Subject: Portable compressor for our trade counters

Hello,

Joiners, fitters and small garages keep asking our counters for an oil-lubricated portable air compressor: a piston pump on its own tank, with wheels and a handle. We expect to sell 20,000 a year.

Their nailers, staplers and blow guns need up to 5 bar at the hose. We want at least 200 L/min of intake displacement. The tank should give 25 L of free air between the motor stopping and starting again. It runs from an earthed 230 V, 50 Hz, 16 A socket and must restart by itself with the tank still under pressure. The outlet takes a G1/4 quick coupler, and the tank must meet the simple pressure vessel rules.

It lives in vans and on dusty, wet sites, at 5 to 40 °C. It has to stand in a rack bay 520 mm square and 850 mm high, and weigh no more than 32 kg. One person should tip it back with less than 150 N at the handle. The handle must take a 300 N pull on stairs, and the air connection a 100 N tug from the hose. Punctures are not acceptable.

No finger may reach any fast-moving part. Dealers want the top covering off for cleaning without undoing a pipe or a wire. We expect 500 running hours.

The factory cost should stay under 95 euros. We are a pressure-vessel and light-castings maker. Our tube bender works with one radius per tube, and our presses draw a part once only; we have no redraw line.

Please send us a proposal.

Regards,
Product purchasing

---

## What the air demand fixes

Tools at 5 bar need a tank that never falls much below 6 bar, to leave a drop for the regulator. I stop the motor at 8 bar and restart it at 6. 25 L of free air over 2 bar needs 12.5 L of tank.

A two-pole motor on 50 Hz turns at about 2,850 rpm. 200 L/min then needs 200,000 / 2,850 = 70 cm³ a stroke.

500 hours is 500 × 60 × 2,850 = 86 million turns, so reeds, shaft and rod must be sized against fatigue.

## Three layout choices

| Choice | Taken | Alternative at the brief's limits | Why it loses |
|---|---|---|---|
| Drive | crank on the motor shaft, 70 cm³ or more | belt at half speed, 140 cm³ (60 × 50 mm) | adds two pulleys, belt, guard and pump bearings; the cost aim speaks against it |
| Tank | one, lying across the frame | two of 6.3 L, 145 mm across | four drawn ends and two long seams, not two and one |
| Crank | overhung, one-piece rod | bearing on both sides | needs a split big end or a built-up crank |

The cost aim also makes the crankcase the motor's front shield: one casting carries cylinder, main bearing and stator.

## Tank and pressure

The shell is 237 mm across with 2:1 dished ends. Inside, 314 mm of cylinder holds 13.3 L and the domes 3.2 L, together about 16.4 L once the bosses inside are taken off. Hoop stress at 8 bar is 0.8 × 118.5 / 2.5 = 38 MPa, and 57 MPa at a 12 bar test; the rules allow 0.3 × 360 = 108 MPa for this steel. The 2.5 mm wall leaves 0.5 mm for rust above the 2 mm minimum for steel vessels.

Two deep half-shells would save two seams, but for this tank each needs a 476 mm blank for a 237 mm cup, a ratio of 2.0 and more than one draw. A rolled shell with two shallow ends suits the presses. The drain boss is flush inside at the lowest point.

## Pump and crank train

Bore 51 and stroke 40 mm sweep 81.7 cm³, or 233 L/min. The piston stops 1.05 mm under the valve plate.

Gas force is 0.8 × 2,043 mm² = 1.63 kN. It acts 52 mm ahead of the main bearing's middle, with 155.5 mm between bearings. The main bearing therefore carries 1.63 × 207.5 / 155.5 = 2.2 kN and the tail bearing 0.55 kN. A 6204 (about 12.7 kN dynamic) lasts some 1,150 h even if that peak never let up. A 6202 suits the tail. The shaft's relief, 19.5 mm across, sees 82 Nm, or 112 MPa. Its notch about doubles that, but the load pulses from zero, so the stress swings by ±112 MPa; ground C45 bears about ±160 round such a mean. The rod's shank sees 1,634 / 75 mm² = 22 MPa, against a fatigue strength of about 140 for A380.

The crank is drawn up a 1:8 taper by a central screw, with a key in the joint. A dipper on the rod reaches 14 mm under the oil at the middle of the sight glass, so there is no oil pump.

Spring-steel reeds 0.35 mm thick serve as valves. The inlet reed's tip lands in a notch in the cylinder rim; the outlet reed rolls onto a stop curved to about 100 mm radius, which avoids a sharp bend.

## Restarting, and keeping cool

Peak torque is 27 Nm against a mean of 5 Nm (1,500 W at 298 rad/s), so the motor must not start against pressure. A check valve holds the tank, and the pressure switch vents the discharge pipe whenever it stops the motor.

A fan on the shaft's tail blows over motor, cylinder and head. I estimate 25 L/s, which carries off 1 kW with a rise of 33 K.

The shroud is two mouldings. The cowl closes off motor and fan at the sides and the back, down to the tank; the hood covers the head and the motor's top. The discharge pipe leaves under the hood's edge, so the hood lifts off after the filter and four screws.

## Frame, wheels and handle

One tube forms the base and another the handle, both 25 × 1.5 mm with 50 mm bends, as the bender requires. The axle lies 224 mm behind the tank's axis and the grip 651 mm above the axle. With a foot against a wheel, tipping takes about 280 × 224 / 651 = 96 N.

A 300 N pull at the grip puts 95 Nm into each upright at the axle: 95,000 / 614 mm³ = 155 MPa, against a yield of 235. Foam tyres cannot puncture.

## Materials and processes

| Pieces | Material | Process | What it asks |
|---|---|---|---|
| Tank shell | P235S pressure-vessel steel | punched, rolled, seam-welded | small ports, one thickness |
| Tank ends | same | one draw, pierced | shallow dish, straight rim |
| Bosses, riser, axle | S235 | turned | shoulders; riser's thread clear of its weld |
| Base frame, handle | S235 tube | bent | one radius |
| Legs; struts | S235 | sawn, coped; blanked | stock sections |
| Pump brackets; panel, reed stop | S235; DC01 | stamped, bent | holes clear of bends |
| Crankcase, its cover, head, motor end cover, rod | aluminium A380 | die-cast, seats machined | draft, even walls |
| Piston | aluminium A356 | gravity die-cast, turned | machining stock |
| Cylinder; crank | cast iron; ductile iron | sand-cast, machined | draft, 2 mm stock |
| Shaft; piston pin | C45; 16MnCr5 | turned, ground; pin case-hardened | grinding stock |
| Valve plate | S235 | blanked, drilled, ground | two flat faces |
| Reeds | stainless spring steel 301 | blanked, edges rounded | no sharp notches |
| Cover gasket; pump gaskets; filter rings | nitrile; fibre jointing; foam | steel-rule die | flat shapes |
| Hood, cowl; fan, filter base | flame-retardant PP; PA6-GF30 | injection-moulded | draft, even walls |
| Rims, filter cap; breather plug | PP; PA6 | injection-moulded | draft |
| Tyres; feet | polyurethane foam; rubber | moulded | tyre formed on its rim |
| Air pipes | copper | bent | one radius each |

Bought: stator, rotor, capacitor, bearings, seals, rings, pressure switch, regulator, gauges, valves, coupler, fittings and fasteners.

## Building it

1. Weld tank and frame, test at 12 bar (13.2 once the rating is raised), powder coat. Fit plugs, drain cock, controls and check valve.
2. Press the main bearing into the crankcase, then the shaft with its rotor. Crimp the cord and capacitor leads to the windings, then add stator, end cover, fan and capacitor.
3. Fit shaft seal, key and crank, then the piston with its rod. Stack cylinder, reeds, valve plate and head. Tighten the head bolts to 12 Nm only, because they stand outside the barrel and bend its foot.
4. Close the crankcase, add elbow and discharge pipe, and bolt the pump to its brackets.
5. Wire the pressure switch; fit cowl, hood, filter, panel, feet and wheels. Fill with oil and test.

## Check against the brief

| Target | Verdict |
|---|---|
| 5 bar at the hose | tank stays at 6 to 8 bar while the pump keeps up; drop at full flow to be tested |
| 200 L/min displacement | met, 233 |
| 25 L free air | met, 2 × 16.4 = 33 L |
| 230 V, 16 A socket | about 10 A estimated; starting current to be tested |
| Restart under tank pressure | vented pipe provides it; to be tested |
| G1/4 coupler | met |
| Vessel rules | missed until the third bracket is designed and the rating raised: wall and hoop stress met, but stress at the bracket welds still open, approval test to come; the relief valve opens at 8.8 bar, so the vessel's rating must rise to that and its test to 1.5 × 8.8 = 13.2 bar |
| 5 to 40 °C, dust and wet | foam filter, coated steel; temperatures and entry of water to be tested |
| 520 × 520 × 850 mm | met, 453 × 455 × 766 over filter stud, end plugs and grip |
| 32 kg | met, 28.5 kg, which leaves 3.5 kg for oil, third bracket and guards |
| Tipping under 150 N | met, about 96 N |
| 300 N on the handle | met, 155 MPa |
| 100 N hose tug | riser 45 MPa; the regulator's zinc nipple, at about 87 MPa, and the lock nut's hold against turning to be tested |
| No punctures | met |
| Finger and fan | met: grille slots 6 mm, duct outlets 9.5 mm, apron 4 mm above the tank, all under the 12 mm of a test finger |
| Hood off, no pipe or wire undone | met |
| 500 hours | missed as it stands, with a resonance too near running speed; to be tested once that is cured |
| 95 euros | not costed; direct drive, shared crankcase, single tank and one-piece rod serve it |

Weak spots, all still open; the model still lacks the third bracket and the guards called for below:

- The inlet reed has the least fatigue margin: an estimated 690 MPa against about 770. Its lift and stress must be worked out more closely, then proved over the 86 million strokes; if it falls short, the notch in the cylinder rim must become shallower, to cut the lift.
- The motor overhangs two short brackets welded to the pressure vessel. I estimate a frame resonance near 52 Hz, close to the running speed of 47.5 Hz. Without damping that magnifies the shaking 1 / (1 - (47.5 / 52)²) = 6 times. A crack at a weld could burst the tank. Before release the motor's tail must get a third bracket down to the tank, resonance and weld stress must be worked out again until the resonance is well clear of running speed and of twice that speed, where the piston shakes the frame too, and the first machine must then pass a vibration and endurance run. The bracket's shape waits for two sums: its stiffness together with the 2.5 mm shell under it, since a soft one would only move the resonance toward 95 Hz, and the room it must leave for the motor, which grows about 0.2 mm in length when it warms by 60 K and must not bend the shell.
- The discharge pipe is hot and runs partly outside the shroud, and its elbow lies bare behind a hole in the hood. Protection from burns is therefore missed. Before release that part, the elbow and the check valve must get guards that stay cool enough to touch and leave the hood free to lift off. Their distance from the hot metal, their vents and their fixings have to be worked out and tried hot; at the elbow only 7 mm are free inside the hood's wall, so a plastic grille in the hole could soften.
- Oil drains from the side, so the machine must be tipped to empty the sump. I still need your word on whether that suits your dealers; if not, the oil drain must move to the crankcase floor.

design.py (build123d, millimetres) builds the pieces and their assembly, and ends with product, the parts list, where each made piece names the folder of its shop programs. Its other words: bodies: what moves as one, the first standing still; joins: how the copies of a body hold; joints: a tree, each at 0 in the pose drawn; holds_by: the pair that keeps a setting, or hand, or load; loops: pins that close a linkage; cables: drawn only; order: each copy with the way it comes from, and how far; show: about six seconds of the product at work; limbs: a latch, tab or flap that bends as part of its piece; yearly: how many are made in a year; spec: the ratings, loads, sizes and flows of such a product. Part 1 of 3:

FILE: design.py
"""Oil-lubricated portable air compressor: 16 L, 8 bar, 1.5 kW direct drive."""
from functools import cache
from math import asin, cos, degrees, radians, sin, sqrt, tan

from build123d import *


# Pipe threads to ISO 228: major diameter, pitch
G12, G38, G14 = (20.955, 1.814), (16.662, 1.337), (13.157, 1.337)

# Frame and wheels
TUBE_D, TUBE_WALL, BEND_R = 25, 1.5, 50
FRAME_HALF, FRAME_Z, UPRIGHT_X, FRONT_X, SPLICE_Z = 125, 103, -222, 105, 193
KNEE_Z, HANDLE_LEAN, HANDLE_REACH = 645, 40, 141
LEG_ANGLE, LEG_R, FOOT_H, FOOT_PLUG = 26, BEND_R - 1.4, 31, 18  # each leg stands under a front bend
COPE_D, COPE_DEPTH = 32, 3  # a shallow saddle seats the leg for welding
LEG_L = FRAME_Z - TUBE_D / 2 - FOOT_H + COPE_DEPTH
WHEEL_R, WHEEL_HALF, WHEEL_Y, RIM_R, HUB_OUT, TREADS = 102, 25, 191, 67.5, 9.5, 40
AXLE_D, JOURNAL_D, AXLE_END, WHEEL_CLIP = 20, 14.9, 213, (12, 23, 1.3)
AXLE_SHOULDER, AXLE_GROOVE = WHEEL_Y - WHEEL_HALF - 0.3, WHEEL_Y + HUB_OUT + 0.3
AXLE_X = UPRIGHT_X + BEND_R - sqrt((BEND_R + (TUBE_D + AXLE_D) / 2) ** 2 - (FRAME_Z + BEND_R - WHEEL_R) ** 2)
STRUT_W, STRUT_T, STRUT_SLOPE = 20, 4, 39
PANEL_T, PANEL_SIZE, PANEL_SCREW_PITCH, PANEL_WINDOW = 1.5, (264, 69), 50, (-17, 116, 50)
PANEL_FLANGE = (220, 13)  # length and depth of the two folded edges

# Tank
SHEET, SHELL_R, SHELL_HALF, DISH_Y, DISH_DEPTH = 2.5, 118.5, 147, 157, 59
TANK_Z = FRAME_Z + TUBE_D / 2 + SHELL_R
STRUT_L = (TANK_Z - FRAME_Z - TUBE_D / 2) / sin(radians(STRUT_SLOPE)) - SHELL_R
BOSS_D, BOSS_L, DRAIN_D, RISER_D, RISER_L, WELD_PLAY = 30, 18, 22, 20, 57, 0.3
RISER_THREAD, RISER_GRIP = 22, 10  # the thread's length, and how much of it enters the switch
END_BOSS_Y, BOSS_PROUD = DISH_Y + DISH_DEPTH + 2, 10
DRAIN_Z = SHEET - SHELL_R - BOSS_L  # flush inside, so that all water runs out
CHECK_Y, SWITCH_Y, REGULATOR_Y, CONTROL_X = 95, 10, -50, -178
CHECK_X = -SHELL_R - BOSS_PROUD - 18
BRACKET_Z, BRACKET_HALF, BRACKET_WEB, BRACKET_OUT, BRACKET_R, LIP_ANGLE, LIP_L = 361, 46, 70, 108, 3, 30, 9

# Pump: its origin is where the cylinder's axis meets the shaft's; +y points to the motor
PUMP_Y, SOLE_Z, STOCK = -92, -96, 0.5
PUMP_Z = BRACKET_Z - SOLE_Z
CASE_HALF, CASE_WALL, FLANGE_W, DECK_Z, SPIGOT_D = 46, 3.5, 4, 72.5, 58
CASE_SIDE = [(0, 63, 300), (64, 60, 15), (64, 29, 8), (78, 6, 10), (82, -58, 12), (0, -63, 300)]
GROOVES, GROOVE_DEPTH = [(64, 36), (76.5, 4), (81, -42)], 2.5
COVER_SCREWS = [(45, 70), (-45, 70), (-93, 2), (-45, -70), (45, -70), (93, 2)]
PUMP_BOLTS = [(x, y) for x in (-97, 97) for y in (-31, 31)]
HEAD_BOLTS = [(x, y) for x in (-36, 36) for y in (-24, 24)]
PAD_T, SHOULDER_X, LUG_X, LUG_Y, LUG_Z = 12, 45, 90, 35.5, 34
HOOD_SCREW, OIL_DRAIN, CAPACITOR_AT, CAPACITOR_LUG = (86, 40, 66), (-86, 0, -50.5), (0, 60.7, 107), (58, 6)
WINDOW_Y, GROMMET_D, EARTH_AT, GLAND_AT, GLAND_THREAD = 71, 12, (-34, 55, 24), (-72, 62, 0), (16, 1.5)
COVER_GASKET_T, COVER_GAP = 2, 1.6  # nitrile of 60 Shore A, free and squeezed
COVER_Y, COVER_FLANGE, COVER_DEPTH, COVER_WALL = -CASE_HALF - COVER_GAP, 7, 24, 3
GLASS_AT, GLASS_THREAD, GLASS_SEAT = (55.5, -41), (27, 1.5), 25  # 0.25 L of oil stands at its middle
FILLER_AT, FILLER_LEAN, FILLER_L, FILLER_PIN_Z = (0, 58, 23.5), 15, 15, 22.5
FILLER_SEAT, FILLER_THREAD, FILLER_GLAND = 24, (16, 1.5), (14, 17.2, 2.6)
FILLER_LEAD = (20, 1.2)  # angle and depth of the cone that leads the O-ring in, to ISO 3601-2

# Crank train
BORE, THROW, ROD_L, CROWN_Z, SKIRT_Z, CRANK_ANGLE = 51, 20, 97, 23.5, -18.5, 40
PISTON_D, LAND_D, PISTON_ROUGH, DIE_STOCK, RING_ROOT, RING_GROOVES = 50.9, 50.6, 55, 1.2, 46, [(17.5, 2), (13.5, 2), (8.5, 3)]
OIL_RETURN = (10, 2.5)  # height and size of the holes behind the oil ring
PIN_D, PIN_L, PIN_BORE, CIRCLIP_Y, CIRCLIP_GROOVE = 12, 39.5, 7, 19.9, (12.5, 1.1)
CRANKPIN_D, ROD_HALF, DIPPER_L, RUN_PLAY = 18, 7.5, 35, 0.04
WEB_Y, HUB_Y, HUB_D, CRANK_RECESS, CRANK_WASHER = (8, 20), 35, 32, (20.5, 8), (8.4, 20, 3)
NOSE_Y, TAPER = 17, 1 / 8  # the screw draws the crank up a taper, which also leads the seal on
KEY, KEY_Y, KEY_FLOOR, KEYWAY_R = (4, 12), 25.5, 6.8, 11  # DIN 6885 A, 4 x 4 x 12
ROD_ANGLE = degrees(asin(THROW * sin(radians(CRANK_ANGLE)) / ROD_L))
CRANKPIN_AT = (THROW * sin(radians(CRANK_ANGLE)), 0, THROW * cos(radians(CRANK_ANGLE)))
PIN_Z = CRANKPIN_AT[2] + ROD_L * cos(radians(ROD_ANGLE))

# Cylinder, valves and head
GASKET_T, REED_T, HEADROOM, PLATE_T, STOP_T, SAND_STOCK = 0.4, 0.35, 0.7, 4.8, 1.5, 2
SQUEEZE = GASKET_T - REED_T  # the gaskets give until the head bolts clamp the inlet reed's root
FOOT_Z, TOP_Z, SPIGOT_Z, BARREL_D, FINS_Z = DECK_Z + REED_T, THROW + ROD_L + CROWN_Z + HEADROOM, 64, 61, (98, 116.5)
PLATE_Z = TOP_Z + REED_T
HEAD_Z = PLATE_Z + PLATE_T + REED_T
PLATE_SIDE = [(34, 42, 5), (47, 30, 5), (48, 0, 50), (47, -30, 5), (34, -42, 5)]
INLET, OUTLET = ((14, -6), 12), ((-14.5, -11), 10)
REED_PINS, REED_SCREWS = [(9, 32), (19, 32)], [(-9.5, 19), (-19.5, 19)]
REED_HOLE, STOP_HOLE = 4.3, 4.5  # ISO 273 for M4: fine in the reed, which must stay over its port, and medium in its stop
REED_PIN, PIN_SEAT, PIN_ROOM = (3, 6), (2.995, 4), (3.3, 2.5)  # pressed into the cylinder until 2 stand out, 0.85 short of the floor in the plate
NOTCH_AT, NOTCH_D, NOTCH_DEPTH, INLET_ROOT, OUTLET_ROOT = (14, -22), 12, 3, 15, 12
REED_ROOM, RECESS_AT, RECESS_W, RECESS_DEPTH = 19, (INLET[0][0], 21), 12, 1  # a recess in the rim, so that the inlet reed bends over a square edge
STOP_R, STOP_ANGLE, STOP_L = 100, 9, 15  # the outlet reed rolls onto this curve
OUTLET_KNEE = OUTLET_ROOT - (STOP_R + STOP_T) * tan(radians(STOP_ANGLE / 2))
CHAMBER_X, CHAMBER_SIZE, HEAD_H, HEAD_FINS_X, PORT_X, PORT_Z = 15, (26, 56), 30, (-20, -10, 0, 10, 20), 48, 162
FILTER_FLOOR, FILTER_RIM, FILTER_R, FILTER_WALL, FILTER_POST, FILTER_INLET_Z, ELEMENT = 88, 114, 33.5, 2, (84, 104), 99, (56, 32, 9)
FILTER_RELIEF = (14.8, 3, 1)  # root, width and corner radius of the groove behind its thread
ELEMENT_PITCH = 6.7  # three foam rings, squeezed by a quarter

# Motor
SEAL, MAIN_BEARING, TAIL_BEARING = (20, 40, 7), (20, 47, 14), (15, 35, 11)  # 6204 and 6202, both sealed and greased, with C3 clearance
MAIN_SEAT = MAIN_BEARING[1] - 0.02  # the wave spring keeps the bearing on its shoulder when the seat is hot
SEAL_Y, MAIN_Y, TAIL_Y, FAN_Y, FAN_HUB, SHAFT_END = 36, 45, 202, 220, 18, 243
SEAL_END, MAIN_END, LAND_BORE = SEAL_Y + SEAL[2], MAIN_Y + MAIN_BEARING[2], 35  # seal and bearing stop on the two sides of one land
TRACK_D, RELIEF = SEAL[0] - 0.1, (1, 0.25)  # the bearing passes over the seal's track untouched; radius and depth of the groove at its shoulder
STATOR_D, STATOR_BORE, STACK_Y, REGISTER, ROTOR_SEAT, COLLAR_D = 135, 68, (88, 178), 4, 24, 27
TAIL_D, TAIL_FLAT, FAN_CLIP, FAN_R, DRUM_R, BLADES, BLADE_Z = 14, 6, (10, 20, 1.2), 62, 28, 10, (14.5, 27.5)
BLADE_ENDS = [(DRUM_R - 1.6, 7, 3), (FAN_R + 3, 15, 1.7)]  # radius, half width, height of the edges: pitched 43 degrees at the root and 24 at the tip
TIE_R, TIE_SEAT, END_WALL_Y, POST_X, POST_ROOT, POST_Y = 73, 194, 213.5, 75, 184, 232
TIE_BOLTS = [(x * TIE_R * cos(radians(45)), z * TIE_R * sin(radians(45))) for x in (-1, 1) for z in (-1, 1)]

# Shroud: moulded as a hood and a cowl that part at the waist line
SKIN, HOOD_HALF, HOOD_LEAN, WAIST_Z, HUMP_R, HUMP_Z, HUMP_END = 2.5, 89, 1.5, 52, 35, 116, 191
HOOD_ROOF = [(-77, 0), (-71, 211), (34, 211, 22), (99, 145, 45), (267, 86, 22), (268, 0)]
HOOD_EDGE = [(-90, 131), (-64, 131), (34, WAIST_Z), (210, WAIST_Z), (211, 15), (280, 15)]
FRONT_SLOTS, FRONT_PITCH, FRONT_ROWS_Z = 13, 11, (186.5, 154)
SIDE_TOP_Z, SIDE_PITCH = 187, 12
SIDE_SLOTS = [(-45, 22, range(5)), (-39, 11, [5]), (-10, 22, [5, 6]), (-4.5, 11, [7]), (23, 22, range(4, 9))]  # y, length, rows
COWL_Y, COWL_DRAFT, COWL_TOP, SKIRT_END = (48, 264.8), 0.6, 59, 230
COWL_SIDE = [(86, 80), (86, 14, 2), (93, 10, 8), (94, -15, 200), (90, -74, 24), (63, -74, 1), (63, -130)]
COWL_HEEL = [(SKIRT_END, -140), (SKIRT_END, -86), (SKIRT_END + 22, -75.5), (280, -75), (280, -140)]  # a floor and an apron close it under the fan
REAR_SCREWS, DUCT_Y, APRON_GAP = [(-55, 51), (55, 51)], 216, 4
DUCT_SLOTS = (30, 9.5, 15.5)  # number, width and length of the outlets, which a finger cannot pass

# Pipes and cords
CORD_D = 8  # rubber-sheathed, 3 x 1.5 mm2
ELBOW_X, DROP_Y, EXIT_Z = -66, PUMP_Y + 60, PUMP_Z + 34  # the pipe leaves under the hood's edge, so that the hood lifts off
UNLOADER_Z, VENT_AT = TANK_Z + 8, (CONTROL_X, SWITCH_Y + 46, TANK_Z + 26)
DISCHARGE = [(ELBOW_X, PUMP_Y + 18, PUMP_Z + PORT_Z), (ELBOW_X, DROP_Y, PUMP_Z + PORT_Z), (ELBOW_X, DROP_Y, EXIT_Z), (CHECK_X, DROP_Y, EXIT_Z),
             (CHECK_X, CHECK_Y, 390), (CHECK_X, CHECK_Y, TANK_Z + 22)]
UNLOADER = [(CHECK_X - 18, CHECK_Y, UNLOADER_Z), (-218, CHECK_Y, UNLOADER_Z), (-218, *VENT_AT[1:]), (CONTROL_X - 6, *VENT_AT[1:])]
DISCHARGE_TUBE, UNLOADER_TUBE, FRAME_TUBE = (10, 1, 25), (6, 1, 12), (TUBE_D, TUBE_WALL, BEND_R)  # diameter, wall, bend radius

CUT, KEEP = Mode.SUBTRACT, Mode.INTERSECT


# ---------------------------------------------------------------- features used throughout

def outline(*corners):
    """A polygon from corners (x, y) or (x, y, fillet radius)."""
    points = [c[:2] for c in corners]
    clockwise = sum((b[0] - a[0]) * (b[1] + a[1]) for a, b in zip(points, points[1:] + points[:1])) > 0
    with BuildSketch() as sketch:
        Polygon(*(points[::-1] if clockwise else points), align=None)
        for x, y, radius in (c for c in corners if len(c) == 3):
            fillet(sketch.vertices().sort_by_distance((x, y, 0))[0], radius)
    return sketch.face()


def both_sides(side):
    """The corners of a right side, followed by their mirror images."""
    return [*side, *[(-x, *rest) for x, *rest in reversed(side) if x]]


def across(y):
    """The x-z plane at y; it faces forward."""
    return Plane.XZ.offset(-y)


def rearward(y):
    """The same plane facing backward, for outlines that are alike on both sides."""
    return Plane((0, y, 0), x_dir=(-1, 0, 0), z_dir=(0, 1, 0))


def drafted(plane, sketch, amount, taper):
    """Extrudes an x-y sketch from this plane, with draft."""
    add(plane.location * Solid.extrude_taper(sketch.face(), (0, 0, amount), taper))


def turned(*corners, axis=Axis.Z, mode=Mode.ADD):
    """Revolves a half section of (radius, length) corners."""
    revolve((Plane.XZ if axis == Axis.Z else Plane.XY) * outline(*corners), axis, mode=mode)


def peg(start, end, d, end_d=None, mode=Mode.ADD):
    """A cylinder or cone between two points."""
    way = Vector(end) - Vector(start)
    plane = Plane(start, z_dir=way)
    add(Solid.make_cone(d / 2, end_d / 2, way.length, plane) if end_d else Solid.make_cylinder(d / 2, way.length, plane), mode=mode)


def hexagon(flats, plane, length, mode=Mode.ADD):
    with BuildSketch(plane) as sketch:
        RegularPolygon(flats / 2, 6, major_radius=False)
    extrude(sketch.sketch, length, mode=mode)


def ear(radius, reach, flare=6):
    """A round-ended lug that flares toward its root, which lies at -x."""
    a = radians(flare)
    x, y, root = radius * sin(a), radius * cos(a), radius / cos(a) + reach * tan(a)
    with BuildSketch() as sketch:
        with BuildLine():
            Polyline((x, y), (-reach, root), (-reach, -root), (x, -y))
            ThreePointArc((x, -y), (radius, 0), (x, y))
        make_face()
    return sketch.face()


def bent_tube(points, d, wall, radius):
    with BuildPart() as tube:
        with BuildLine() as path:
            FilletPolyline(*points, radius=radius)
        with BuildSketch(Plane(points[0], z_dir=Vector(points[1]) - Vector(points[0]))):
            Circle(d / 2)
            Circle(d / 2 - wall, mode=CUT)
        sweep(path=path.wire())
    return tube.part


def make_ring(bore, d, length):
    """Washers, bearing rings and other plain rings."""
    with BuildPart() as ring:
        turned((bore / 2, 0), (d / 2, 0), (d / 2, length), (bore / 2, length))
    return ring.part


# ---------------------------------------------------------------- tank and frame

SHELL_PORTS = [(180, CHECK_Y, BOSS_D), (180, SWITCH_Y, RISER_D), (270, 0, DRAIN_D)]  # angle from +x, y, boss


def make_tank_shell():
    with BuildPart() as shell:
        turned((SHELL_R - SHEET, -SHELL_HALF), (SHELL_R, -SHELL_HALF), (SHELL_R, SHELL_HALF), (SHELL_R - SHEET, SHELL_HALF), axis=Axis.Y)
        for angle, y, d in SHELL_PORTS:
            peg((0, y, 0), (2 * SHELL_R * cos(radians(angle)), y, 2 * SHELL_R * sin(radians(angle))), d + WELD_PLAY, mode=CUT)
    return shell.part


def dish(inset, rim=DISH_Y - SHELL_HALF):
    """A solid 2:1 dome on a straight rim."""
    with BuildPart() as dome:
        with BuildSketch(Plane.XZ):
            Ellipse(SHELL_R - inset, DISH_DEPTH - inset)
            Rectangle(SHELL_R, DISH_DEPTH, align=Align.MIN, mode=KEEP)
            Rectangle(SHELL_R - inset, rim, align=(Align.MIN, Align.MAX))
        revolve()
    return dome.part


def make_tank_end():
    """Butts against the shell, flush inside, so that no water stands at the seam."""
    with BuildPart() as end:
        add(dish(0))
        add(dish(SHEET), mode=CUT)
        Hole((BOSS_D + WELD_PLAY) / 2)
    return end.part


def make_boss(d, thread):
    """A weld socket with an ISO 228 thread."""
    with BuildPart() as boss:
        turned((thread[0] / 2, 0), (d / 2 - 0.5, 0), (d / 2, -0.5), (d / 2, -BOSS_L), (thread[0] / 2, -BOSS_L))
    return boss.part


def make_riser():
    """Carries the pressure switch and its lock nut on a G3/8 thread"""
    with BuildPart() as riser:
        r, end = G38[0] / 2, -RISER_THREAD
        turned((4, 0), (r - 1, 0), (r, -1), (r, end + 2.5), (r - 1, end + 2.5), (r - 1, end), (RISER_D / 2, end), (RISER_D / 2, -RISER_L), (4, -RISER_L))
    return riser.part


def bracket_drop():
    """From the bracket's top to the centre of its lower bend, whose lip lies flat on the tank."""
    lip = radians(LIP_ANGLE)
    return BRACKET_Z - TANK_Z - (SHELL_R + BRACKET_R + SHEET - (BRACKET_WEB - BRACKET_R) * sin(lip)) / cos(lip)


def make_bracket():
    with BuildPart() as bracket:
        x, radius = BRACKET_WEB + SHEET / 2, BRACKET_R + SHEET / 2
        with BuildLine(Plane.XZ) as path:
            FilletPolyline((BRACKET_OUT, -SHEET / 2), (x, -SHEET / 2), (x, -bracket_drop()), radius=radius)
            bend = JernArc((x, -bracket_drop()), (0, -1), radius, -90 - LIP_ANGLE)
            PolarLine(bend @ 1, LIP_L, 180 - LIP_ANGLE)
        with BuildSketch(Plane.YZ.offset(BRACKET_OUT)):
            Rectangle(2 * BRACKET_HALF, SHEET, align=(Align.CENTER, Align.MAX))
        sweep(path=path.wire())
        with Locations(*PUMP_BOLTS[2:]):
            Hole(9 / 2, SHEET)
    return bracket.part


BASE_PATH = [(x, side * FRAME_HALF, z) for side in (-1, 1) for x, z in [(UPRIGHT_X, SPLICE_Z), (UPRIGHT_X, FRAME_Z), (FRONT_X, FRAME_Z)][::-side]]
GRIP = (UPRIGHT_X + HANDLE_REACH * sin(radians(HANDLE_LEAN)), KNEE_Z + HANDLE_REACH * cos(radians(HANDLE_LEAN)))
HANDLE_PATH = [(x, side * FRAME_HALF, z) for side in (-1, 1) for x, z in [(UPRIGHT_X, SPLICE_Z), (UPRIGHT_X, KNEE_Z), GRIP][::-side]]
PANEL_SCREWS = [(y, TANK_Z + z * PANEL_SCREW_PITCH / 2) for y in (-FRAME_HALF, FRAME_HALF) for z in (-1, 1)]


def make_base_frame():
    return bent_tube(BASE_PATH, *FRAME_TUBE)


def make_handle():
    with BuildPart() as handle:
        add(bent_tube(HANDLE_PATH, *FRAME_TUBE))
        for y, z in PANEL_SCREWS:
            peg((UPRIGHT_X, y, z), (UPRIGHT_X - TUBE_D, y, z), 3.3, mode=CUT)
    return handle.part


def make_leg():
    with BuildPart() as leg:
        add(make_ring(TUBE_D - 2 * TUBE_WALL, TUBE_D, LEG_L))
        z = LEG_L - COPE_DEPTH + COPE_D / 2
        peg((0, -TUBE_D, z), (0, TUBE_D, z), COPE_D, mode=CUT)
    return leg.part


def make_strut():
    """A flat bar, hollowed to lie against the tank and mitred to stand on the frame."""
    with BuildPart() as strut:
        mitre = STRUT_W / 2 / tan(radians(STRUT_SLOPE))
        extrude(outline((-1, -STRUT_W / 2), (STRUT_L + mitre, -STRUT_W / 2), (STRUT_L - mitre, STRUT_W / 2), (-1, STRUT_W / 2)), STRUT_T / 2, both=True)
        with Locations((-SHELL_R, 0)):
            Hole(SHELL_R)
    return strut.part


def make_axle():
    with BuildPart() as axle:
        r, groove, end = JOURNAL_D / 2, WHEEL_CLIP[0] / 2, AXLE_GROOVE + 1.5
        turned((0, 0), (AXLE_D / 2, 0), (AXLE_D / 2, AXLE_SHOULDER), (r, AXLE_SHOULDER), (r, AXLE_GROOVE), (groove, AXLE_GROOVE),
               (groove, end), (r, end), (r, AXLE_END - 1), (r - 1, AXLE_END), (0, AXLE_END))
        mirror(about=Plane.XY)
    return axle.part


def panel_face():
    with BuildSketch() as face:
        RectangleRounded(*PANEL_SIZE, 5)
        with Locations((PANEL_WINDOW[0], 0)):
            SlotOverall(*PANEL_WINDOW[1:], mode=CUT)
        with GridLocations(2 * FRAME_HALF, PANEL_SCREW_PITCH, 2, 2):
            Circle(5 / 2, mode=CUT)
    return face.sketch

def make_panel():
    with BuildPart() as panel:
        extrude(panel_face(), PANEL_T)
        edge, (length, depth) = PANEL_SIZE[1] / 2, PANEL_FLANGE
        for way in (-1, 1):
            fold = [(edge - 1, 0), (edge + 2 * PANEL_T, 0, 2 * PANEL_T), (edge + 2 * PANEL_T, depth), (edge + PANEL_T, depth), (edge + PANEL_T, PANEL_T, PANEL_T), (edge - 1, PANEL_T)]
            extrude(Plane.YZ * outline(*[(way * y, *rest) for y, *rest in fold]), length / 2, both=True)
    return panel.part


def make_foot():
    with BuildPart() as foot:
        plug, top = TUBE_D / 2 - TUBE_WALL + 0.5, FOOT_H + FOOT_PLUG
        turned((0, 5), (14, 0), (21.5, 0), (21.5, 1), (11.8, 15), (11.8, FOOT_H - 3), (TUBE_D / 2, FOOT_H - 2), (TUBE_D / 2, FOOT_H),
               (plug, FOOT_H), (plug, top - 2), (plug - 1.5, top), (5, top), (4.5, 12, 2), (0, 12))
    return foot.part


RIM_BED = [(RIM_R, 22), (62, 21.5), (53.5, 4.5), (50.5, 1.2)]  # half of the channel that keys the tyre

def make_rim():
    with BuildPart() as rim:
        dish_face = [(46, 1.5), (50.8, 5.5), (60.5, WHEEL_HALF), (RIM_R, WHEEL_HALF - 0.3)]
        section = [*dish_face, *RIM_BED]
        turned((7.6, HUB_OUT), (18.7, HUB_OUT, 1), (19, 1.5, 1), *section, *[(r, -z) for r, z in reversed(section)],
               (16.3, -1.5, 1), (16, HUB_OUT - 3, 1), (11.2, HUB_OUT - 3, 1), (10.5, -WHEEL_HALF), (7.9, -WHEEL_HALF))
        with BuildSketch(Plane.XY.offset(HUB_OUT - 2)):
            with PolarLocations(13.8, 6):
                Rectangle(7.5, 2)
        extrude(amount=-HUB_OUT + 0.5, taper=1)
    return rim.part


def make_tyre():
    """Puncture-proof polyurethane foam with staggered grooves."""
    with BuildPart() as tread:
        step = outline((-4.6, 27), (-4.4, 13), (-2.2, 9), (-2, 2.5), (4.2, 2.5), (4.6, 27))  # kinked on one side only, to draw
        extrude(Plane.YZ.offset(80) * step, 30)
        extrude(Plane.XZ * outline((88, 28), (88, 23), (96, 14), (97, 0), (110, 0), (110, 28)), 10, both=True, mode=KEEP)
    with BuildPart() as tyre:
        section = [*RIM_BED[::-1], (RIM_R, WHEEL_HALF - 0.5), (85, WHEEL_HALF + 1), (WHEEL_R - 1.5, 22, 4)]
        turned(*section, (WHEEL_R, 4), (WHEEL_R, -4), *[(r, -z, *rest) for r, z, *rest in reversed(section)])
        with PolarLocations(0, TREADS):
            add([tread.part, Rot(180, 0, 180 / TREADS) * tread.part], mode=CUT)
    return tyre.part


# ---------------------------------------------------------------- crankcase and cover

@cache
def case_outline(grow=0):
    with BuildSketch() as sketch:
        add(outline(*both_sides(CASE_SIDE)))
        if grow:
            offset(amount=grow)
    return sketch.sketch


def groove(surface, level, inset):
    """A groove with sloping flanks, sunk into a face at x = surface."""
    floor, half = surface - GROOVE_DEPTH - inset, 1.6 + 0.45 * inset
    return outline((floor, level - half), (floor + 8, level - half - 6), (floor + 8, level + half + 6), (floor, level + half))


def side_grooves(inset):
    return [Rot(0, 0, turn) * groove(x, way * z, inset) for x, z in GROOVES for turn, way in ((0, 1), (180, -1))]


def case_section(inset):
    with BuildSketch() as section:
        add(case_outline(-inset))
        add(side_grooves(inset), mode=CUT)
    return section.sketch


def screw_ears():
    return [Pos(x, z) * Rot(0, 0, (0 if x > 0 else 180) if abs(x) > abs(z) else (90 if z > 0 else -90)) * ear(5.5, 20 if abs(x) > abs(z) else 12) for x, z in COVER_SCREWS]


def case_room():
    with BuildPart() as room:
        drafted(rearward(-CASE_HALF - STOCK), case_section(CASE_WALL), 2 * CASE_HALF - CASE_WALL, 1)
    return room.part


BELL_END = STACK_Y[0] + REGISTER
BELL_INSIDE = [(54.5, CASE_HALF, 2), (63.5, 57, 3), (64.5, STACK_Y[0] + STOCK), (STATOR_D / 2 - STOCK, STACK_Y[0] + STOCK), (STATOR_D / 2 - 0.3, BELL_END)]


@cache
def crankcase_casting():
    """The crank chamber, which is also the motor's front end shield."""
    front = -CASE_HALF - STOCK
    with BuildPart() as leg:
        sole, toe = SOLE_Z - STOCK, (BRACKET_OUT, SOLE_Z + PAD_T - 0.2)
        extrude(across(38) * outline((66, -58), (82, -90), (BRACKET_OUT, -90), toe, (80, -48)), -10)
        split(bisect_by=Plane((80, 41, 0), z_dir=(-0.025, 1, 0)))
        extrude(across(18) * outline((59, -58), (78, sole), (BRACKET_OUT, sole), toe, (82, SOLE_Z + PAD_T + 0.1, 2), (69, -58)), -30)
        for y, way in ((20, 1), (45, -1)):  # draft for the side slide and the lower one
            split(bisect_by=Plane((60, y, -58), z_dir=(-0.02, way, 0.015)))
        extrude(Plane.XY.offset(sole) * outline((82, 24, 2), (90, 24, 2), (90, 37.2, 2), (105, 37.2, 1.5), (105, 41.2, 1.5), (82, 41.2, 2)), 7, taper=4, mode=CUT)
        peg((*PUMP_BOLTS[3], sole), (*PUMP_BOLTS[3], SOLE_Z + PAD_T - 3), 8.2, 7.2, mode=CUT)
    with BuildPart() as fin:
        extrude(Plane.XY.offset(48) * outline((28, -2.2), (66, -2.2), (66, 2.2), (28, 2.2)), 25, taper=2)
        extrude(Plane.XZ * outline((28, 48), (63, 48), (58, 71, 16), (28, 71)), 3, both=True, mode=KEEP)
    with BuildPart() as side:
        add([leg.part, mirror(leg.part, Plane.XZ, mode=Mode.PRIVATE)])
        for y in (-LUG_Y, LUG_Y):
            for height, end in ((17, LUG_X - 8), (11, LUG_X)):
                with BuildSketch(Plane.YZ.offset(60)):
                    with Locations((y, LUG_Z)):
                        Rectangle(8, height)
                extrude(amount=end - 60, taper=0.6)
            peg((LUG_X, y, LUG_Z), (LUG_X - 10, y, LUG_Z), 3.3, 2.9, mode=CUT)
        for y in (-24, 0, 24):
            add(Pos(0, y, 0) * fin.part)
        peg((SHOULDER_X - 2, *HOOD_SCREW[1:]), HOOD_SCREW, 10, 9)
        extrude(Plane.YZ.offset(SHOULDER_X - 2) * outline((37.5, 56), (42.5, 56), (42.5, 64), (37.5, 64)), 19, taper=1)
        extrude(Plane.XY.offset(57) * outline((SHOULDER_X - 4, 34.4), (SHOULDER_X, 34.4), (SHOULDER_X, 45.4), (SHOULDER_X - 4, 45.4)), 14.5, taper=0.6)
    with BuildPart() as ears:
        extrude([rearward(front) * e for e in screw_ears()], 12)
        turned((0, front), (110, front), (110, front + 8.4), (0, front + 10.6), axis=Axis.Y, mode=KEEP)
    with BuildPart() as tie_ears:
        for x, z in TIE_BOLTS:
            extrude(Plane((x, BELL_END, z), x_dir=(x, 0, z), z_dir=(0, -1, 0)) * ear(5, 8, 2), 18)
        turned((0, 74.5), (80, 80.5), (80, BELL_END), (0, BELL_END), axis=Axis.Y, mode=KEEP)
    with BuildPart() as case:
        extrude(rearward(front) * case_section(0), CASE_HALF - front)
        extrude(rearward(front) * case_outline(FLANGE_W), 5.5)
        drafted(rearward(front + 5.5), case_outline(FLANGE_W), 1.2, 80)
        turned((59, CASE_HALF), (110, CASE_HALF - 1.2), (110, CASE_HALF + 1), (59, CASE_HALF + 1), axis=Axis.Y, mode=CUT)
        add(ears.part)
        add([side.part, mirror(side.part, Plane.YZ, mode=Mode.PRIVATE)])
        peg((0, 0, 55), (0, 0, DECK_Z + STOCK), 68, 67)
        for x, y in HEAD_BOLTS:
            peg((x, y, 55), (x, y, DECK_Z + STOCK), 16, 15)
            peg((x, y, 50), (x, y, DECK_Z + STOCK), 5.2, 6.4, mode=CUT)
        peg((-70, *OIL_DRAIN[1:]), OIL_DRAIN, 17, 16)
        peg((-70, *OIL_DRAIN[1:]), OIL_DRAIN, 5.4, 6.2, mode=CUT)
        turned((0, CASE_HALF), (59, CASE_HALF), (68, 57), (68, 80), (72, 83), (72, BELL_END), (0, BELL_END), axis=Axis.Y)
        add(tie_ears.part)
        peg((-56, *GLAND_AT[1:]), GLAND_AT, 24, 23)
        for x, z in TIE_BOLTS:
            peg((x, BELL_END, z), (x, BELL_END - 9, z), 3.8, 3.2, mode=CUT)
        with BuildSketch(Plane.XY.offset(60)):
            with Locations((0, CAPACITOR_LUG[0])):
                Rectangle(24, CAPACITOR_LUG[1])
        extrude(amount=CAPACITOR_AT[2] - 48, taper=0.7)
        add(case_room(), mode=CUT)
        turned((0, CASE_HALF), *BELL_INSIDE, (0, BELL_END), axis=Axis.Y, mode=CUT)
        turned((0, SEAL_Y - 1), (24.2, SEAL_Y - 1, 1), (24.6, 41), (27.5, 42.5), (27.5, CASE_HALF), (27, MAIN_END + 1), (0, MAIN_END + 1), axis=Axis.Y)
        seal, bearing = SEAL[1] / 2 - STOCK, MAIN_BEARING[1] / 2 - STOCK  # both mouths are flared, to lead in
        turned((0, SEAL_Y - 1), (seal + 1.1, SEAL_Y - 1), (seal + 0.1, SEAL_Y + 1.2), (seal - 0.1, SEAL_END - STOCK), (LAND_BORE / 2, SEAL_END - STOCK),
               (LAND_BORE / 2 + 0.1, MAIN_Y + STOCK), (bearing - 0.2, MAIN_Y + STOCK), (bearing + 0.2, MAIN_END - 1), (bearing + 1.1, MAIN_END + 1), (0, MAIN_END + 1),
               axis=Axis.Y, mode=CUT)
        peg((0, 0, 50), (0, 0, DECK_Z + STOCK), SPIGOT_D - 1.8, SPIGOT_D - 0.8, mode=CUT)
        peg((0, WINDOW_Y, 75), (0, WINDOW_Y, 60), GROMMET_D + 0.3, GROMMET_D - 0.2, mode=CUT)
        peg(GLAND_AT, (-56, *GLAND_AT[1:]), 14, 13, mode=CUT)
        peg((EARTH_AT[0], CASE_HALF, EARTH_AT[2]), EARTH_AT, 9.6, 8.8)
        for turn in (90, 180):  # cooling windows, too narrow for a finger
            with BuildSketch((Rot(0, turn, 0) * Plane.XY.offset(75).location)):
                with Locations((0, WINDOW_Y)):
                    SlotOverall(44, 7.5)
            extrude(amount=-20, taper=3, mode=CUT)
    return case.part


def make_crankcase():
    with BuildPart() as case:
        add(crankcase_casting())
        split(bisect_by=across(-CASE_HALF), keep=Keep.BOTTOM)
        split(bisect_by=Plane.XY.offset(SOLE_Z))
        for x, y, d in [(0, 0, 70), *[(x, y, 16) for x, y in HEAD_BOLTS]]:
            peg((x, y, DECK_Z), (x, y, DECK_Z + 1), d, mode=CUT)
        peg((0, 0, 50), (0, 0, DECK_Z), SPIGOT_D, mode=CUT)
        peg((0, 0, 0), (0, SEAL_END, 0), SEAL[1], mode=CUT)
        for d, y in ((MAIN_SEAT, MAIN_Y), (STATOR_D + 0.05, STACK_Y[0])):
            peg((0, y, 0), (0, BELL_END, 0), d, mode=CUT)
        for x, z in COVER_SCREWS:
            peg((x, -CASE_HALF, z), (x, -34, z), 5, mode=CUT)
        for x, z in TIE_BOLTS:
            peg((x, BELL_END, z), (x, BELL_END - 14, z), 5, mode=CUT)
        for x, y in HEAD_BOLTS:
            peg((x, y, DECK_Z), (x, y, 50), 8, mode=CUT)
        for x, y in PUMP_BOLTS:
            peg((x, y, SOLE_Z), (x, y, SOLE_Z + PAD_T + 1), 9, mode=CUT)
        for way in (-1, 1):
            peg((way * HOOD_SCREW[0], *HOOD_SCREW[1:]), (way * (HOOD_SCREW[0] - 15), *HOOD_SCREW[1:]), 5, mode=CUT)
        peg(OIL_DRAIN, (-69, *OIL_DRAIN[1:]), 8, mode=CUT)
        peg((0, 63, CAPACITOR_AT[2]), (0, 53, CAPACITOR_AT[2]), 8.5, mode=CUT)
        peg(EARTH_AT, Vector(EARTH_AT) - (0, 9.5, 0), 4, mode=CUT)
        peg(GLAND_AT, (-56, *GLAND_AT[1:]), GLAND_THREAD[0], mode=CUT)
    return case.part


def flange_outline():
    with BuildSketch() as sketch:
        add([case_outline(FLANGE_W), *screw_ears()])
    return sketch.sketch


FILLER = Plane(FILLER_AT, x_dir=(1, 0, 0), z_dir=(0, cos(radians(FILLER_LEAN)), sin(radians(FILLER_LEAN))))


@cache
def cover_pan(inset):
    """The cover as a solid, with three grooves across its face and round its sides."""
    with BuildPart() as pan:
        extrude(Plane.XY.offset(-STOCK) * case_outline(-inset), COVER_DEPTH + STOCK - inset, taper=2)
        fillet(pan.faces().sort_by(Axis.Z)[-1].edges(), max(4.5 - inset, 1))
        for notch in side_grooves(inset):
            extrude(Plane.XY.offset(-1) * notch, COVER_DEPTH + 2, taper=-2, mode=CUT)
        for _, y in GROOVES:
            extrude(Rot(0, -90, 0) * groove(COVER_DEPTH, y, inset), 100, both=True, mode=CUT)
    return pan.part


def filler_point(depth):
    return FILLER.from_local_coords((0, 0, -depth))


def filler_lead_d(depth):
    angle, length = FILLER_LEAD
    return FILLER_GLAND[1] + 2 * (length - depth) * tan(radians(angle))


@cache
def cover_casting():
    with BuildPart() as room:  # a collar keeps a full wall round and under the filler's spot face
        add(cover_pan(COVER_WALL))
        peg(filler_point(-8), filler_point(COVER_WALL), FILLER_SEAT + 2 * COVER_WALL, mode=CUT)
    with BuildPart() as cover:
        add(cover_pan(0))
        extrude(Plane.XY.offset(-STOCK) * flange_outline(), COVER_FLANGE + STOCK, taper=2)
        peg(filler_point(-STOCK), filler_point(46), 22)
        peg((*GLASS_AT, 5), (*GLASS_AT, GLASS_SEAT + STOCK), 37.2, 36)
        add(room.part, mode=CUT)
        peg(filler_point(0), filler_point(FILLER_L), 21)
        extrude(FILLER.offset(-FILLER_L) * Rot(0, 0, -90) * ear(7.5, 12), -31, mode=CUT)
        peg((*GLASS_AT, 22), (*GLASS_AT, 16.5), 35, 34)
        peg((*GLASS_AT, 16), (*GLASS_AT, 26), 24, 24.6, mode=CUT)
        peg((0, 66, FILLER_PIN_Z), (0, 47.5, FILLER_PIN_Z), 11.8, 10.4, mode=CUT)
    return cover.part


def make_cover():
    with BuildPart() as cover:
        add(cover_casting())
        split(bisect_by=Plane.XY)
        with Locations(*COVER_SCREWS):
            Hole(5.5 / 2)
        peg((*GLASS_AT, GLASS_SEAT), (*GLASS_AT, 30), 38, mode=CUT)
        peg((*GLASS_AT, 10), (*GLASS_AT, 30), GLASS_THREAD[0], mode=CUT)
        for d, depth in ((FILLER_SEAT, 0), (FILLER_GLAND[1], FILLER_GLAND[2]), (FILLER_THREAD[0], FILLER_L)):
            peg(filler_point(-10), filler_point(depth), d, mode=CUT)
        peg(filler_point(0), filler_point(FILLER_LEAD[1]), filler_lead_d(0), FILLER_GLAND[1], mode=CUT)
    return cover.part


def make_cover_gasket():
    """A full sheet that shields the breather from splash"""
    with BuildPart() as gasket:
        with BuildSketch():
            add(flange_outline())
            with Locations(*COVER_SCREWS):
                Circle(5.5 / 2, mode=CUT)
            with Locations((-35, 45)):
                Circle(5, mode=CUT)
            with Locations((0, -44)):
                SlotOverall(140, 20, mode=CUT)
        extrude(amount=COVER_GASKET_T)
    return gasket.part


def make_breather():
    """The oil filler plug, vented through its top."""
    with BuildPart() as plug:
        r, neck, relief = FILLER_THREAD[0] / 2, FILLER_GLAND[0] / 2, FILLER_GLAND[2]
        turned((0, -10), (r - 1, -10), (r, -9), (r, -relief), (neck, -relief), (neck, 0), (11, 0), (11, 2.5), (7.5, 2.5), (3.5, 15), (3.2, 21), (0, 21))
        with BuildSketch(Plane.XY.offset(2)):
            Rectangle(16, 2.4)
            with GridLocations(16, 0, 2, 1):
                Rectangle(2.5, 8)
        extrude(amount=19, taper=1)
        turned((0, -10), (5, -10), (4.7, 2), (1.2, 14), (1, 21), (0, 21), mode=CUT)
    return plug.part


# ---------------------------------------------------------------- crank train

def crank_casting():
    """Pin up, counterweight down; z points forward. It balances the big end and about half of the piston."""
    with BuildPart() as crank:
        with BuildSketch(Plane.XY.offset(-WEB_Y[0] + SAND_STOCK)):
            add(outline((-15, 35, 14), (15, 35, 14), (18, 2, 8), (42, -6, 4), (29, -40, 29), (-29, -40, 29), (-42, -6, 4), (-18, 2, 8)))
        extrude(amount=WEB_Y[0] - WEB_Y[1] - SAND_STOCK, taper=2)
        r = HUB_D / 2
        turned((0, -WEB_Y[1]), (r + 1.3, -WEB_Y[1]), (r, -WEB_Y[1] - 1.3, 2), (r - 0.5, -HUB_Y - SAND_STOCK), (0, -HUB_Y - SAND_STOCK))
        peg((0, THROW, -WEB_Y[0]), (0, THROW, WEB_Y[0] + SAND_STOCK), CRANKPIN_D + 2 * SAND_STOCK + 1, CRANKPIN_D + 2 * SAND_STOCK - 0.5)
    return crank.part


def d_shape(d, flat):
    with BuildSketch() as sketch:
        Circle(d / 2)
        with Locations((0, -flat)):
            Rectangle(d, d, align=(Align.CENTER, Align.MAX), mode=CUT)
    return sketch.sketch


def taper_d(y):
    """The diameter of the shaft's nose."""
    return TRACK_D - TAPER * (SEAL_Y - y)


def make_crank():
    with BuildPart() as crank:
        add(crank_casting())
        split(bisect_by=Plane.XY.offset(-WEB_Y[0]), keep=Keep.BOTTOM)
        split(bisect_by=Plane.XY.offset(-HUB_Y))
        peg((0, THROW, -WEB_Y[0]), (0, THROW, WEB_Y[0]), CRANKPIN_D - RUN_PLAY)
        chamfer(crank.edges().sort_by(Axis.Z)[-1], 0.5)
        peg((0, 0, -HUB_Y), (0, 0, -WEB_Y[0]), taper_d(HUB_Y), taper_d(WEB_Y[0]), mode=CUT)
        Box(KEY[0], KEYWAY_R, HUB_Y, align=(Align.CENTER, Align.MAX, Align.MAX), mode=CUT)
        peg((0, 0, -WEB_Y[0]), (0, 0, -WEB_Y[0] - CRANK_RECESS[1]), CRANK_RECESS[0], mode=CUT)
    return crank.part


ROD_EYES = [(0, CRANKPIN_D, 29), (ROD_L, PIN_D, 20)]  # place, bore, outside


def rod_casting():
    """An I-section between two eyes, with an oil dipper below."""
    with BuildPart() as rod:
        extrude(outline((-8, 10), (8, 10), (6, ROD_L - 7), (-6, ROD_L - 7)), 4.5, taper=3)
        extrude(Plane.XY.offset(4.5) * outline((-5, 18, 2), (5, 18, 2), (3.2, ROD_L - 13, 2), (-3.2, ROD_L - 13, 2)), -2.8, taper=8, mode=CUT)
        extrude(outline((-3.5, -12), (-1.8, -DIPPER_L, 1), (1.8, -DIPPER_L, 1), (3.5, -12)), 2, taper=3)
        for y, bore, d in ROD_EYES:
            peg((0, y, 0), (0, y, ROD_HALF), d, d - 0.6)
            peg((0, y, 0), (0, y, ROD_HALF), bore - 1.4, bore - 0.6, mode=CUT)
        mirror(about=Plane.XY)
    return rod.part


def make_rod():
    with BuildPart() as rod:
        add(rod_casting())
        for y, bore, _ in ROD_EYES:
            with Locations((0, y)):
                Hole(bore / 2)
        peg((0, ROD_L, 0), (0, ROD_L + 12, 0), 3, mode=CUT)  # oil holes
        peg((0, 0, 0), (12, 12, 0), 3, mode=CUT)
    return rod.part


def piston_casting():
    with BuildPart() as room:
        turned((0, SKIRT_Z - DIE_STOCK), (22.4, SKIRT_Z - DIE_STOCK), (22, -2), (20.3, 6), (20, CROWN_Z - 4.5, 2), (0, CROWN_Z - 4.5))
        extrude(Plane((0, 0, 0), x_dir=(0, 0, -1), z_dir=(0, 1, 0)) * ear(8.5, 24, 3), 26, both=True, mode=CUT)
        with BuildSketch(Plane.XY.offset(CROWN_Z - 4.5)):
            Rectangle(30, 2 * ROD_HALF + 1)
        extrude(amount=-30, taper=-1)
    with BuildPart() as piston:
        peg((0, 0, SKIRT_Z - DIE_STOCK), (0, 0, CROWN_Z + DIE_STOCK), PISTON_ROUGH, BORE + 2 * DIE_STOCK)
        add(room.part, mode=CUT)
        for way in (-1, 1):
            peg((0, way * 30, 0), (0, way * 11, 0), PIN_D - 2, PIN_D - 3.2, mode=CUT)
    return piston.part


def make_piston():
    with BuildPart() as piston:
        add(piston_casting())
        turned((0, SKIRT_Z), (PISTON_D / 2, SKIRT_Z), (PISTON_D / 2, RING_GROOVES[2][0]), (LAND_D / 2, RING_GROOVES[2][0]),
               (LAND_D / 2, CROWN_Z - 0.5), (LAND_D / 2 - 0.5, CROWN_Z), (0, CROWN_Z), mode=KEEP)
        for z, width in RING_GROOVES:
            add(Pos(0, 0, z) * make_ring(RING_ROOT, BORE, width), mode=CUT)
        peg((0, -30, 0), (0, 30, 0), PIN_D, mode=CUT)
        peg((-30, 0, OIL_RETURN[0]), (30, 0, OIL_RETURN[0]), OIL_RETURN[1], mode=CUT)
        for way in (-1, 1):
            peg((0, way * CIRCLIP_Y, 0), (0, way * (CIRCLIP_Y + CIRCLIP_GROOVE[1]), 0), CIRCLIP_GROOVE[0], mode=CUT)
    return piston.part


def make_piston_pin():
    with BuildPart() as pin:
        add(make_ring(PIN_BORE, PIN_D - 0.03, PIN_L))
        chamfer(pin.edges().filter_by(GeomType.CIRCLE).group_by(SortBy.RADIUS)[-1], 0.4)
    return pin.part


FAN_END, KEY_SEAT = FAN_Y + FAN_HUB + 0.1, Plane((0, KEY_FLOOR, KEY_Y), x_dir=(0, 0, 1), z_dir=(0, 1, 0)).location
SHAFT_STEPS = [(TRACK_D, SEAL_Y, MAIN_Y), (MAIN_BEARING[0] + 0.01, MAIN_Y, MAIN_END), (COLLAR_D, MAIN_END, STACK_Y[0]), (ROTOR_SEAT + 0.05, *STACK_Y),
               (20, STACK_Y[1], TAIL_Y), (TAIL_BEARING[0] + 0.01, TAIL_Y, FAN_Y), (TAIL_D - 0.05, FAN_Y, SHAFT_END)]  # diameter, from, to

def make_shaft():
    (radius, depth), seat = RELIEF, MAIN_BEARING[0] / 2
    with BuildPart() as shaft:
        turned((0, NOSE_Y), (taper_d(NOSE_Y) / 2, NOSE_Y), *[(d / 2, z) for d, *ends in SHAFT_STEPS for z in ends], (0, SHAFT_END))
        ends = shaft.edges().filter_by(GeomType.CIRCLE).sort_by(Axis.Z)
        chamfer([ends[0], ends[-1]], 0.5)
        turned((0, MAIN_END - radius), (seat - depth + radius, MAIN_END - radius), (seat - depth + radius, MAIN_END), (0, MAIN_END))
        with Locations((0, 0, MAIN_END - radius)):
            Torus(seat - depth + radius, radius, mode=CUT)
        add(Pos(0, 0, FAN_END) * make_ring(FAN_CLIP[0], 20, 1.3), mode=CUT)
        with Locations((0, TAIL_FLAT - 0.05, FAN_Y)):
            Box(20, 10, SHAFT_END - FAN_Y, align=(Align.CENTER, Align.MIN, Align.MIN), mode=CUT)
        add(KEY_SEAT * make_key(), mode=CUT)
        peg((0, 0, NOSE_Y), (0, 0, NOSE_Y + 23), 8, mode=CUT)
    return shaft.part


# ---------------------------------------------------------------- cylinder, valves and head

def plate_outline(scale_x=1, scale_y=1):
    return outline(*both_sides([(x * scale_x, y * scale_y, r) for x, y, r in PLATE_SIDE]))


FOOT_SCALE = (0.96, 0.88)

@cache
def cylinder_casting():
    """Parted through its axis: the fins thin toward the front and the back."""
    levels = [(FOOT_Z - SAND_STOCK, 80, FOOT_SCALE), (77, 82, (1, 1)), (FINS_Z[0] - 2.5, FINS_Z[0] + 2.5, (1.04, 1.04)),
              (FINS_Z[1] - 2.5, FINS_Z[1] + 2.5, (1.08, 1.06)), (TOP_Z - 7, TOP_Z + SAND_STOCK, (1, 1))]
    fins = []
    for low, high, size in levels:
        with BuildPart() as fin:
            extrude(Plane.YZ * outline(*both_sides([(0, high), (45, high - 0.8), (45, low + 0.8), (0, low)])), 60, both=True)
            extrude(plate_outline(*size), 200, mode=KEEP)
        fins.append(fin.part)
    with BuildPart() as cylinder:
        peg((0, 0, SPIGOT_Z - SAND_STOCK), (0, 0, TOP_Z), BARREL_D)
        extrude(Plane.YZ * outline(*both_sides([(0, TOP_Z), (45, TOP_Z), (45, SPIGOT_Z - SAND_STOCK + 0.8), (0, SPIGOT_Z - SAND_STOCK)])), 60, both=True, mode=KEEP)
        add(fins)
        Hole(BORE / 2 - SAND_STOCK, 200)
    return cylinder.part


def make_cylinder():
    with BuildPart() as cylinder:
        add(cylinder_casting())
        r = SPIGOT_D / 2 - 0.05
        turned((BORE / 2 + 1, SPIGOT_Z), (r - 0.5, SPIGOT_Z), (r, SPIGOT_Z + 0.5), (r, FOOT_Z), (70, FOOT_Z), (70, TOP_Z), (BORE / 2, TOP_Z), (BORE / 2, SPIGOT_Z + 2), mode=KEEP)
        with Locations(*[(x, y, TOP_Z) for x, y in HEAD_BOLTS]):
            Hole(9 / 2)
        with Locations(*[(x, y, TOP_Z) for x, y in REED_PINS]):
            Hole(PIN_SEAT[0] / 2, PIN_SEAT[1] + 0.5)
        with Locations((*NOTCH_AT, TOP_Z)):
            Hole(NOTCH_D / 2, NOTCH_DEPTH)
        with BuildSketch(Plane.XY.offset(TOP_Z)):
            with Locations(RECESS_AT):
                SlotOverall(REED_ROOM, RECESS_W)
        extrude(amount=-RECESS_DEPTH, mode=CUT)
    return cylinder.part


def bolted_sheet(shape, windows, thickness):
    """A flat piece that the head bolts pass through."""
    with BuildPart() as sheet:
        with BuildSketch():
            add(shape)
            add(windows, mode=CUT)
            with Locations(*HEAD_BOLTS):
                Circle(9 / 2, mode=CUT)
        extrude(amount=thickness)
    return sheet.part


def make_cylinder_gasket():
    with BuildSketch() as window:
        Circle(SPIGOT_D / 2 + 0.2)
    return bolted_sheet(plate_outline(*FOOT_SCALE), window.sketch, GASKET_T)


def make_plate_gasket():
    with BuildSketch() as window:
        Circle(BORE / 2 + 0.5)
        with Locations((INLET[0][0], 22)):
            RectangleRounded(REED_ROOM, 29, 2)
        with Locations(NOTCH_AT):
            Circle(NOTCH_D / 2)
    return bolted_sheet(plate_outline(), window.sketch, GASKET_T)


def chambers():
    with BuildSketch() as sketch:
        with GridLocations(2 * CHAMBER_X, 0, 2, 1):
            RectangleRounded(*CHAMBER_SIZE, 4)
    return sketch.sketch


def make_head_gasket():
    return bolted_sheet(plate_outline(), chambers(), GASKET_T)


def valve_plate_blank():
    with BuildSketch() as ports:
        for at, d in (INLET, OUTLET):
            with Locations(at):
                Circle(d / 2)
    return bolted_sheet(plate_outline(), ports.sketch, PLATE_T)


def make_valve_plate():
    with BuildPart() as plate:
        add(valve_plate_blank())
        with Locations(*REED_PINS):
            Hole(PIN_ROOM[0] / 2, PIN_ROOM[1])
        with Locations(*REED_SCREWS):
            Hole(4 / 2)
    return plate.part


def leaf(x, side, holes, d, thickness):
    with BuildPart() as part:
        with BuildSketch():
            with Locations((x, 0)):
                add(outline(*both_sides(side)))
            with Locations(*holes):
                Circle(d / 2, mode=CUT)
        extrude(amount=thickness)
    return part.part


def make_inlet_reed():
    """Its tongue lands in the notch of the cylinder's rim."""
    return leaf(INLET[0][0], [(9, 35, 2), (9, 28, 2), (5, 25, 3), (5, 5, 8), (8.5, -1, 6), (8.5, -12, 6), (3, -17, 3), (3, -24.8, 2)], REED_PINS, 3.1, REED_T)


def make_outlet_reed():
    return leaf(OUTLET[0][0], [(9.5, 24, 2), (9.5, 14, 2), (5, 10, 3), (5, -1, 6), (7.5, -6, 6), (7.5, -18.5, 7)], REED_SCREWS, REED_HOLE, REED_T)


STOP_HALF, STOP_TOP = 10, 24.5


def make_reed_stop():
    with BuildPart() as stop:
        radius = STOP_R + STOP_T / 2
        with BuildLine(Plane.YZ) as path:
            Line((STOP_TOP, STOP_T / 2), (OUTLET_ROOT, STOP_T / 2))
            bend = JernArc((OUTLET_ROOT, STOP_T / 2), (-1, 0), radius, -STOP_ANGLE)
            PolarLine(bend @ 1, STOP_L, 180 - STOP_ANGLE)
        with BuildSketch(across(STOP_TOP)):
            with Locations((OUTLET[0][0], STOP_T / 2)):
                Rectangle(2 * STOP_HALF, STOP_T)
        sweep(path=path.wire())
        with Locations(*REED_SCREWS):
            Hole(STOP_HOLE / 2)
    return stop.part


def head_rooms():
    """Inlet and outlet chambers are alike, so it goes on either way round. A pocket thins the metal under each port."""
    with BuildPart() as rooms:
        extrude(Plane.XY.offset(-STOCK) * chambers(), HEAD_H - 3, taper=2)
        with BuildSketch(Plane.XY.offset(-STOCK)):
            with GridLocations(77, 0, 2, 1):
                RectangleRounded(12, 20, 3)
        extrude(amount=5, taper=5)
        fillet([edge for edge in rooms.edges() if (edge @ 0).Z > 0 and (edge @ 1).Z > 0], 1)
    return rooms.part


def head_casting():
    port = PORT_Z - HEAD_Z
    with BuildPart() as head:
        extrude(Plane.XY.offset(-STOCK) * plate_outline(), 5, taper=2)
        with BuildSketch():
            RectangleRounded(64, 64, 7)
        extrude(amount=HEAD_H, taper=1.5)
        for x, y in HEAD_BOLTS:
            peg((x, y, 0), (x, y, HEAD_H), 17.5, 16)
        extrude(Plane.YZ * Pos(0, port) * Rot(0, 0, 90) * ear(11.5, port + STOCK), PORT_X, both=True)
        with BuildSketch():
            with Locations(*[(x, 0) for x in HEAD_FINS_X]):
                Rectangle(3.4, 81)
        extrude(amount=HEAD_H + 13, taper=1)
        add(head_rooms(), mode=CUT)
        for way in (-1, 1):
            peg((way * PORT_X, 0, port), (way * 24, 0, port), 14.4, 13.2, mode=CUT)
        for x, y in HEAD_BOLTS:
            peg((x, y, -STOCK), (x, y, HEAD_H), 7.2, 8.4, mode=CUT)
    return head.part


def make_head():
    with BuildPart() as head:
        add(head_casting())
        split(bisect_by=Plane.XY)
        with Locations(*HEAD_BOLTS):
            Hole(9 / 2)
        for way in (-1, 1):
            peg((way * PORT_X, 0, PORT_Z - HEAD_Z), (way * 24, 0, PORT_Z - HEAD_Z), G38[0], mode=CUT)
    return head.part


FILTER_PIN = (11.6, 10.1)  # the air passage, as a cone from the pump's middle to the post
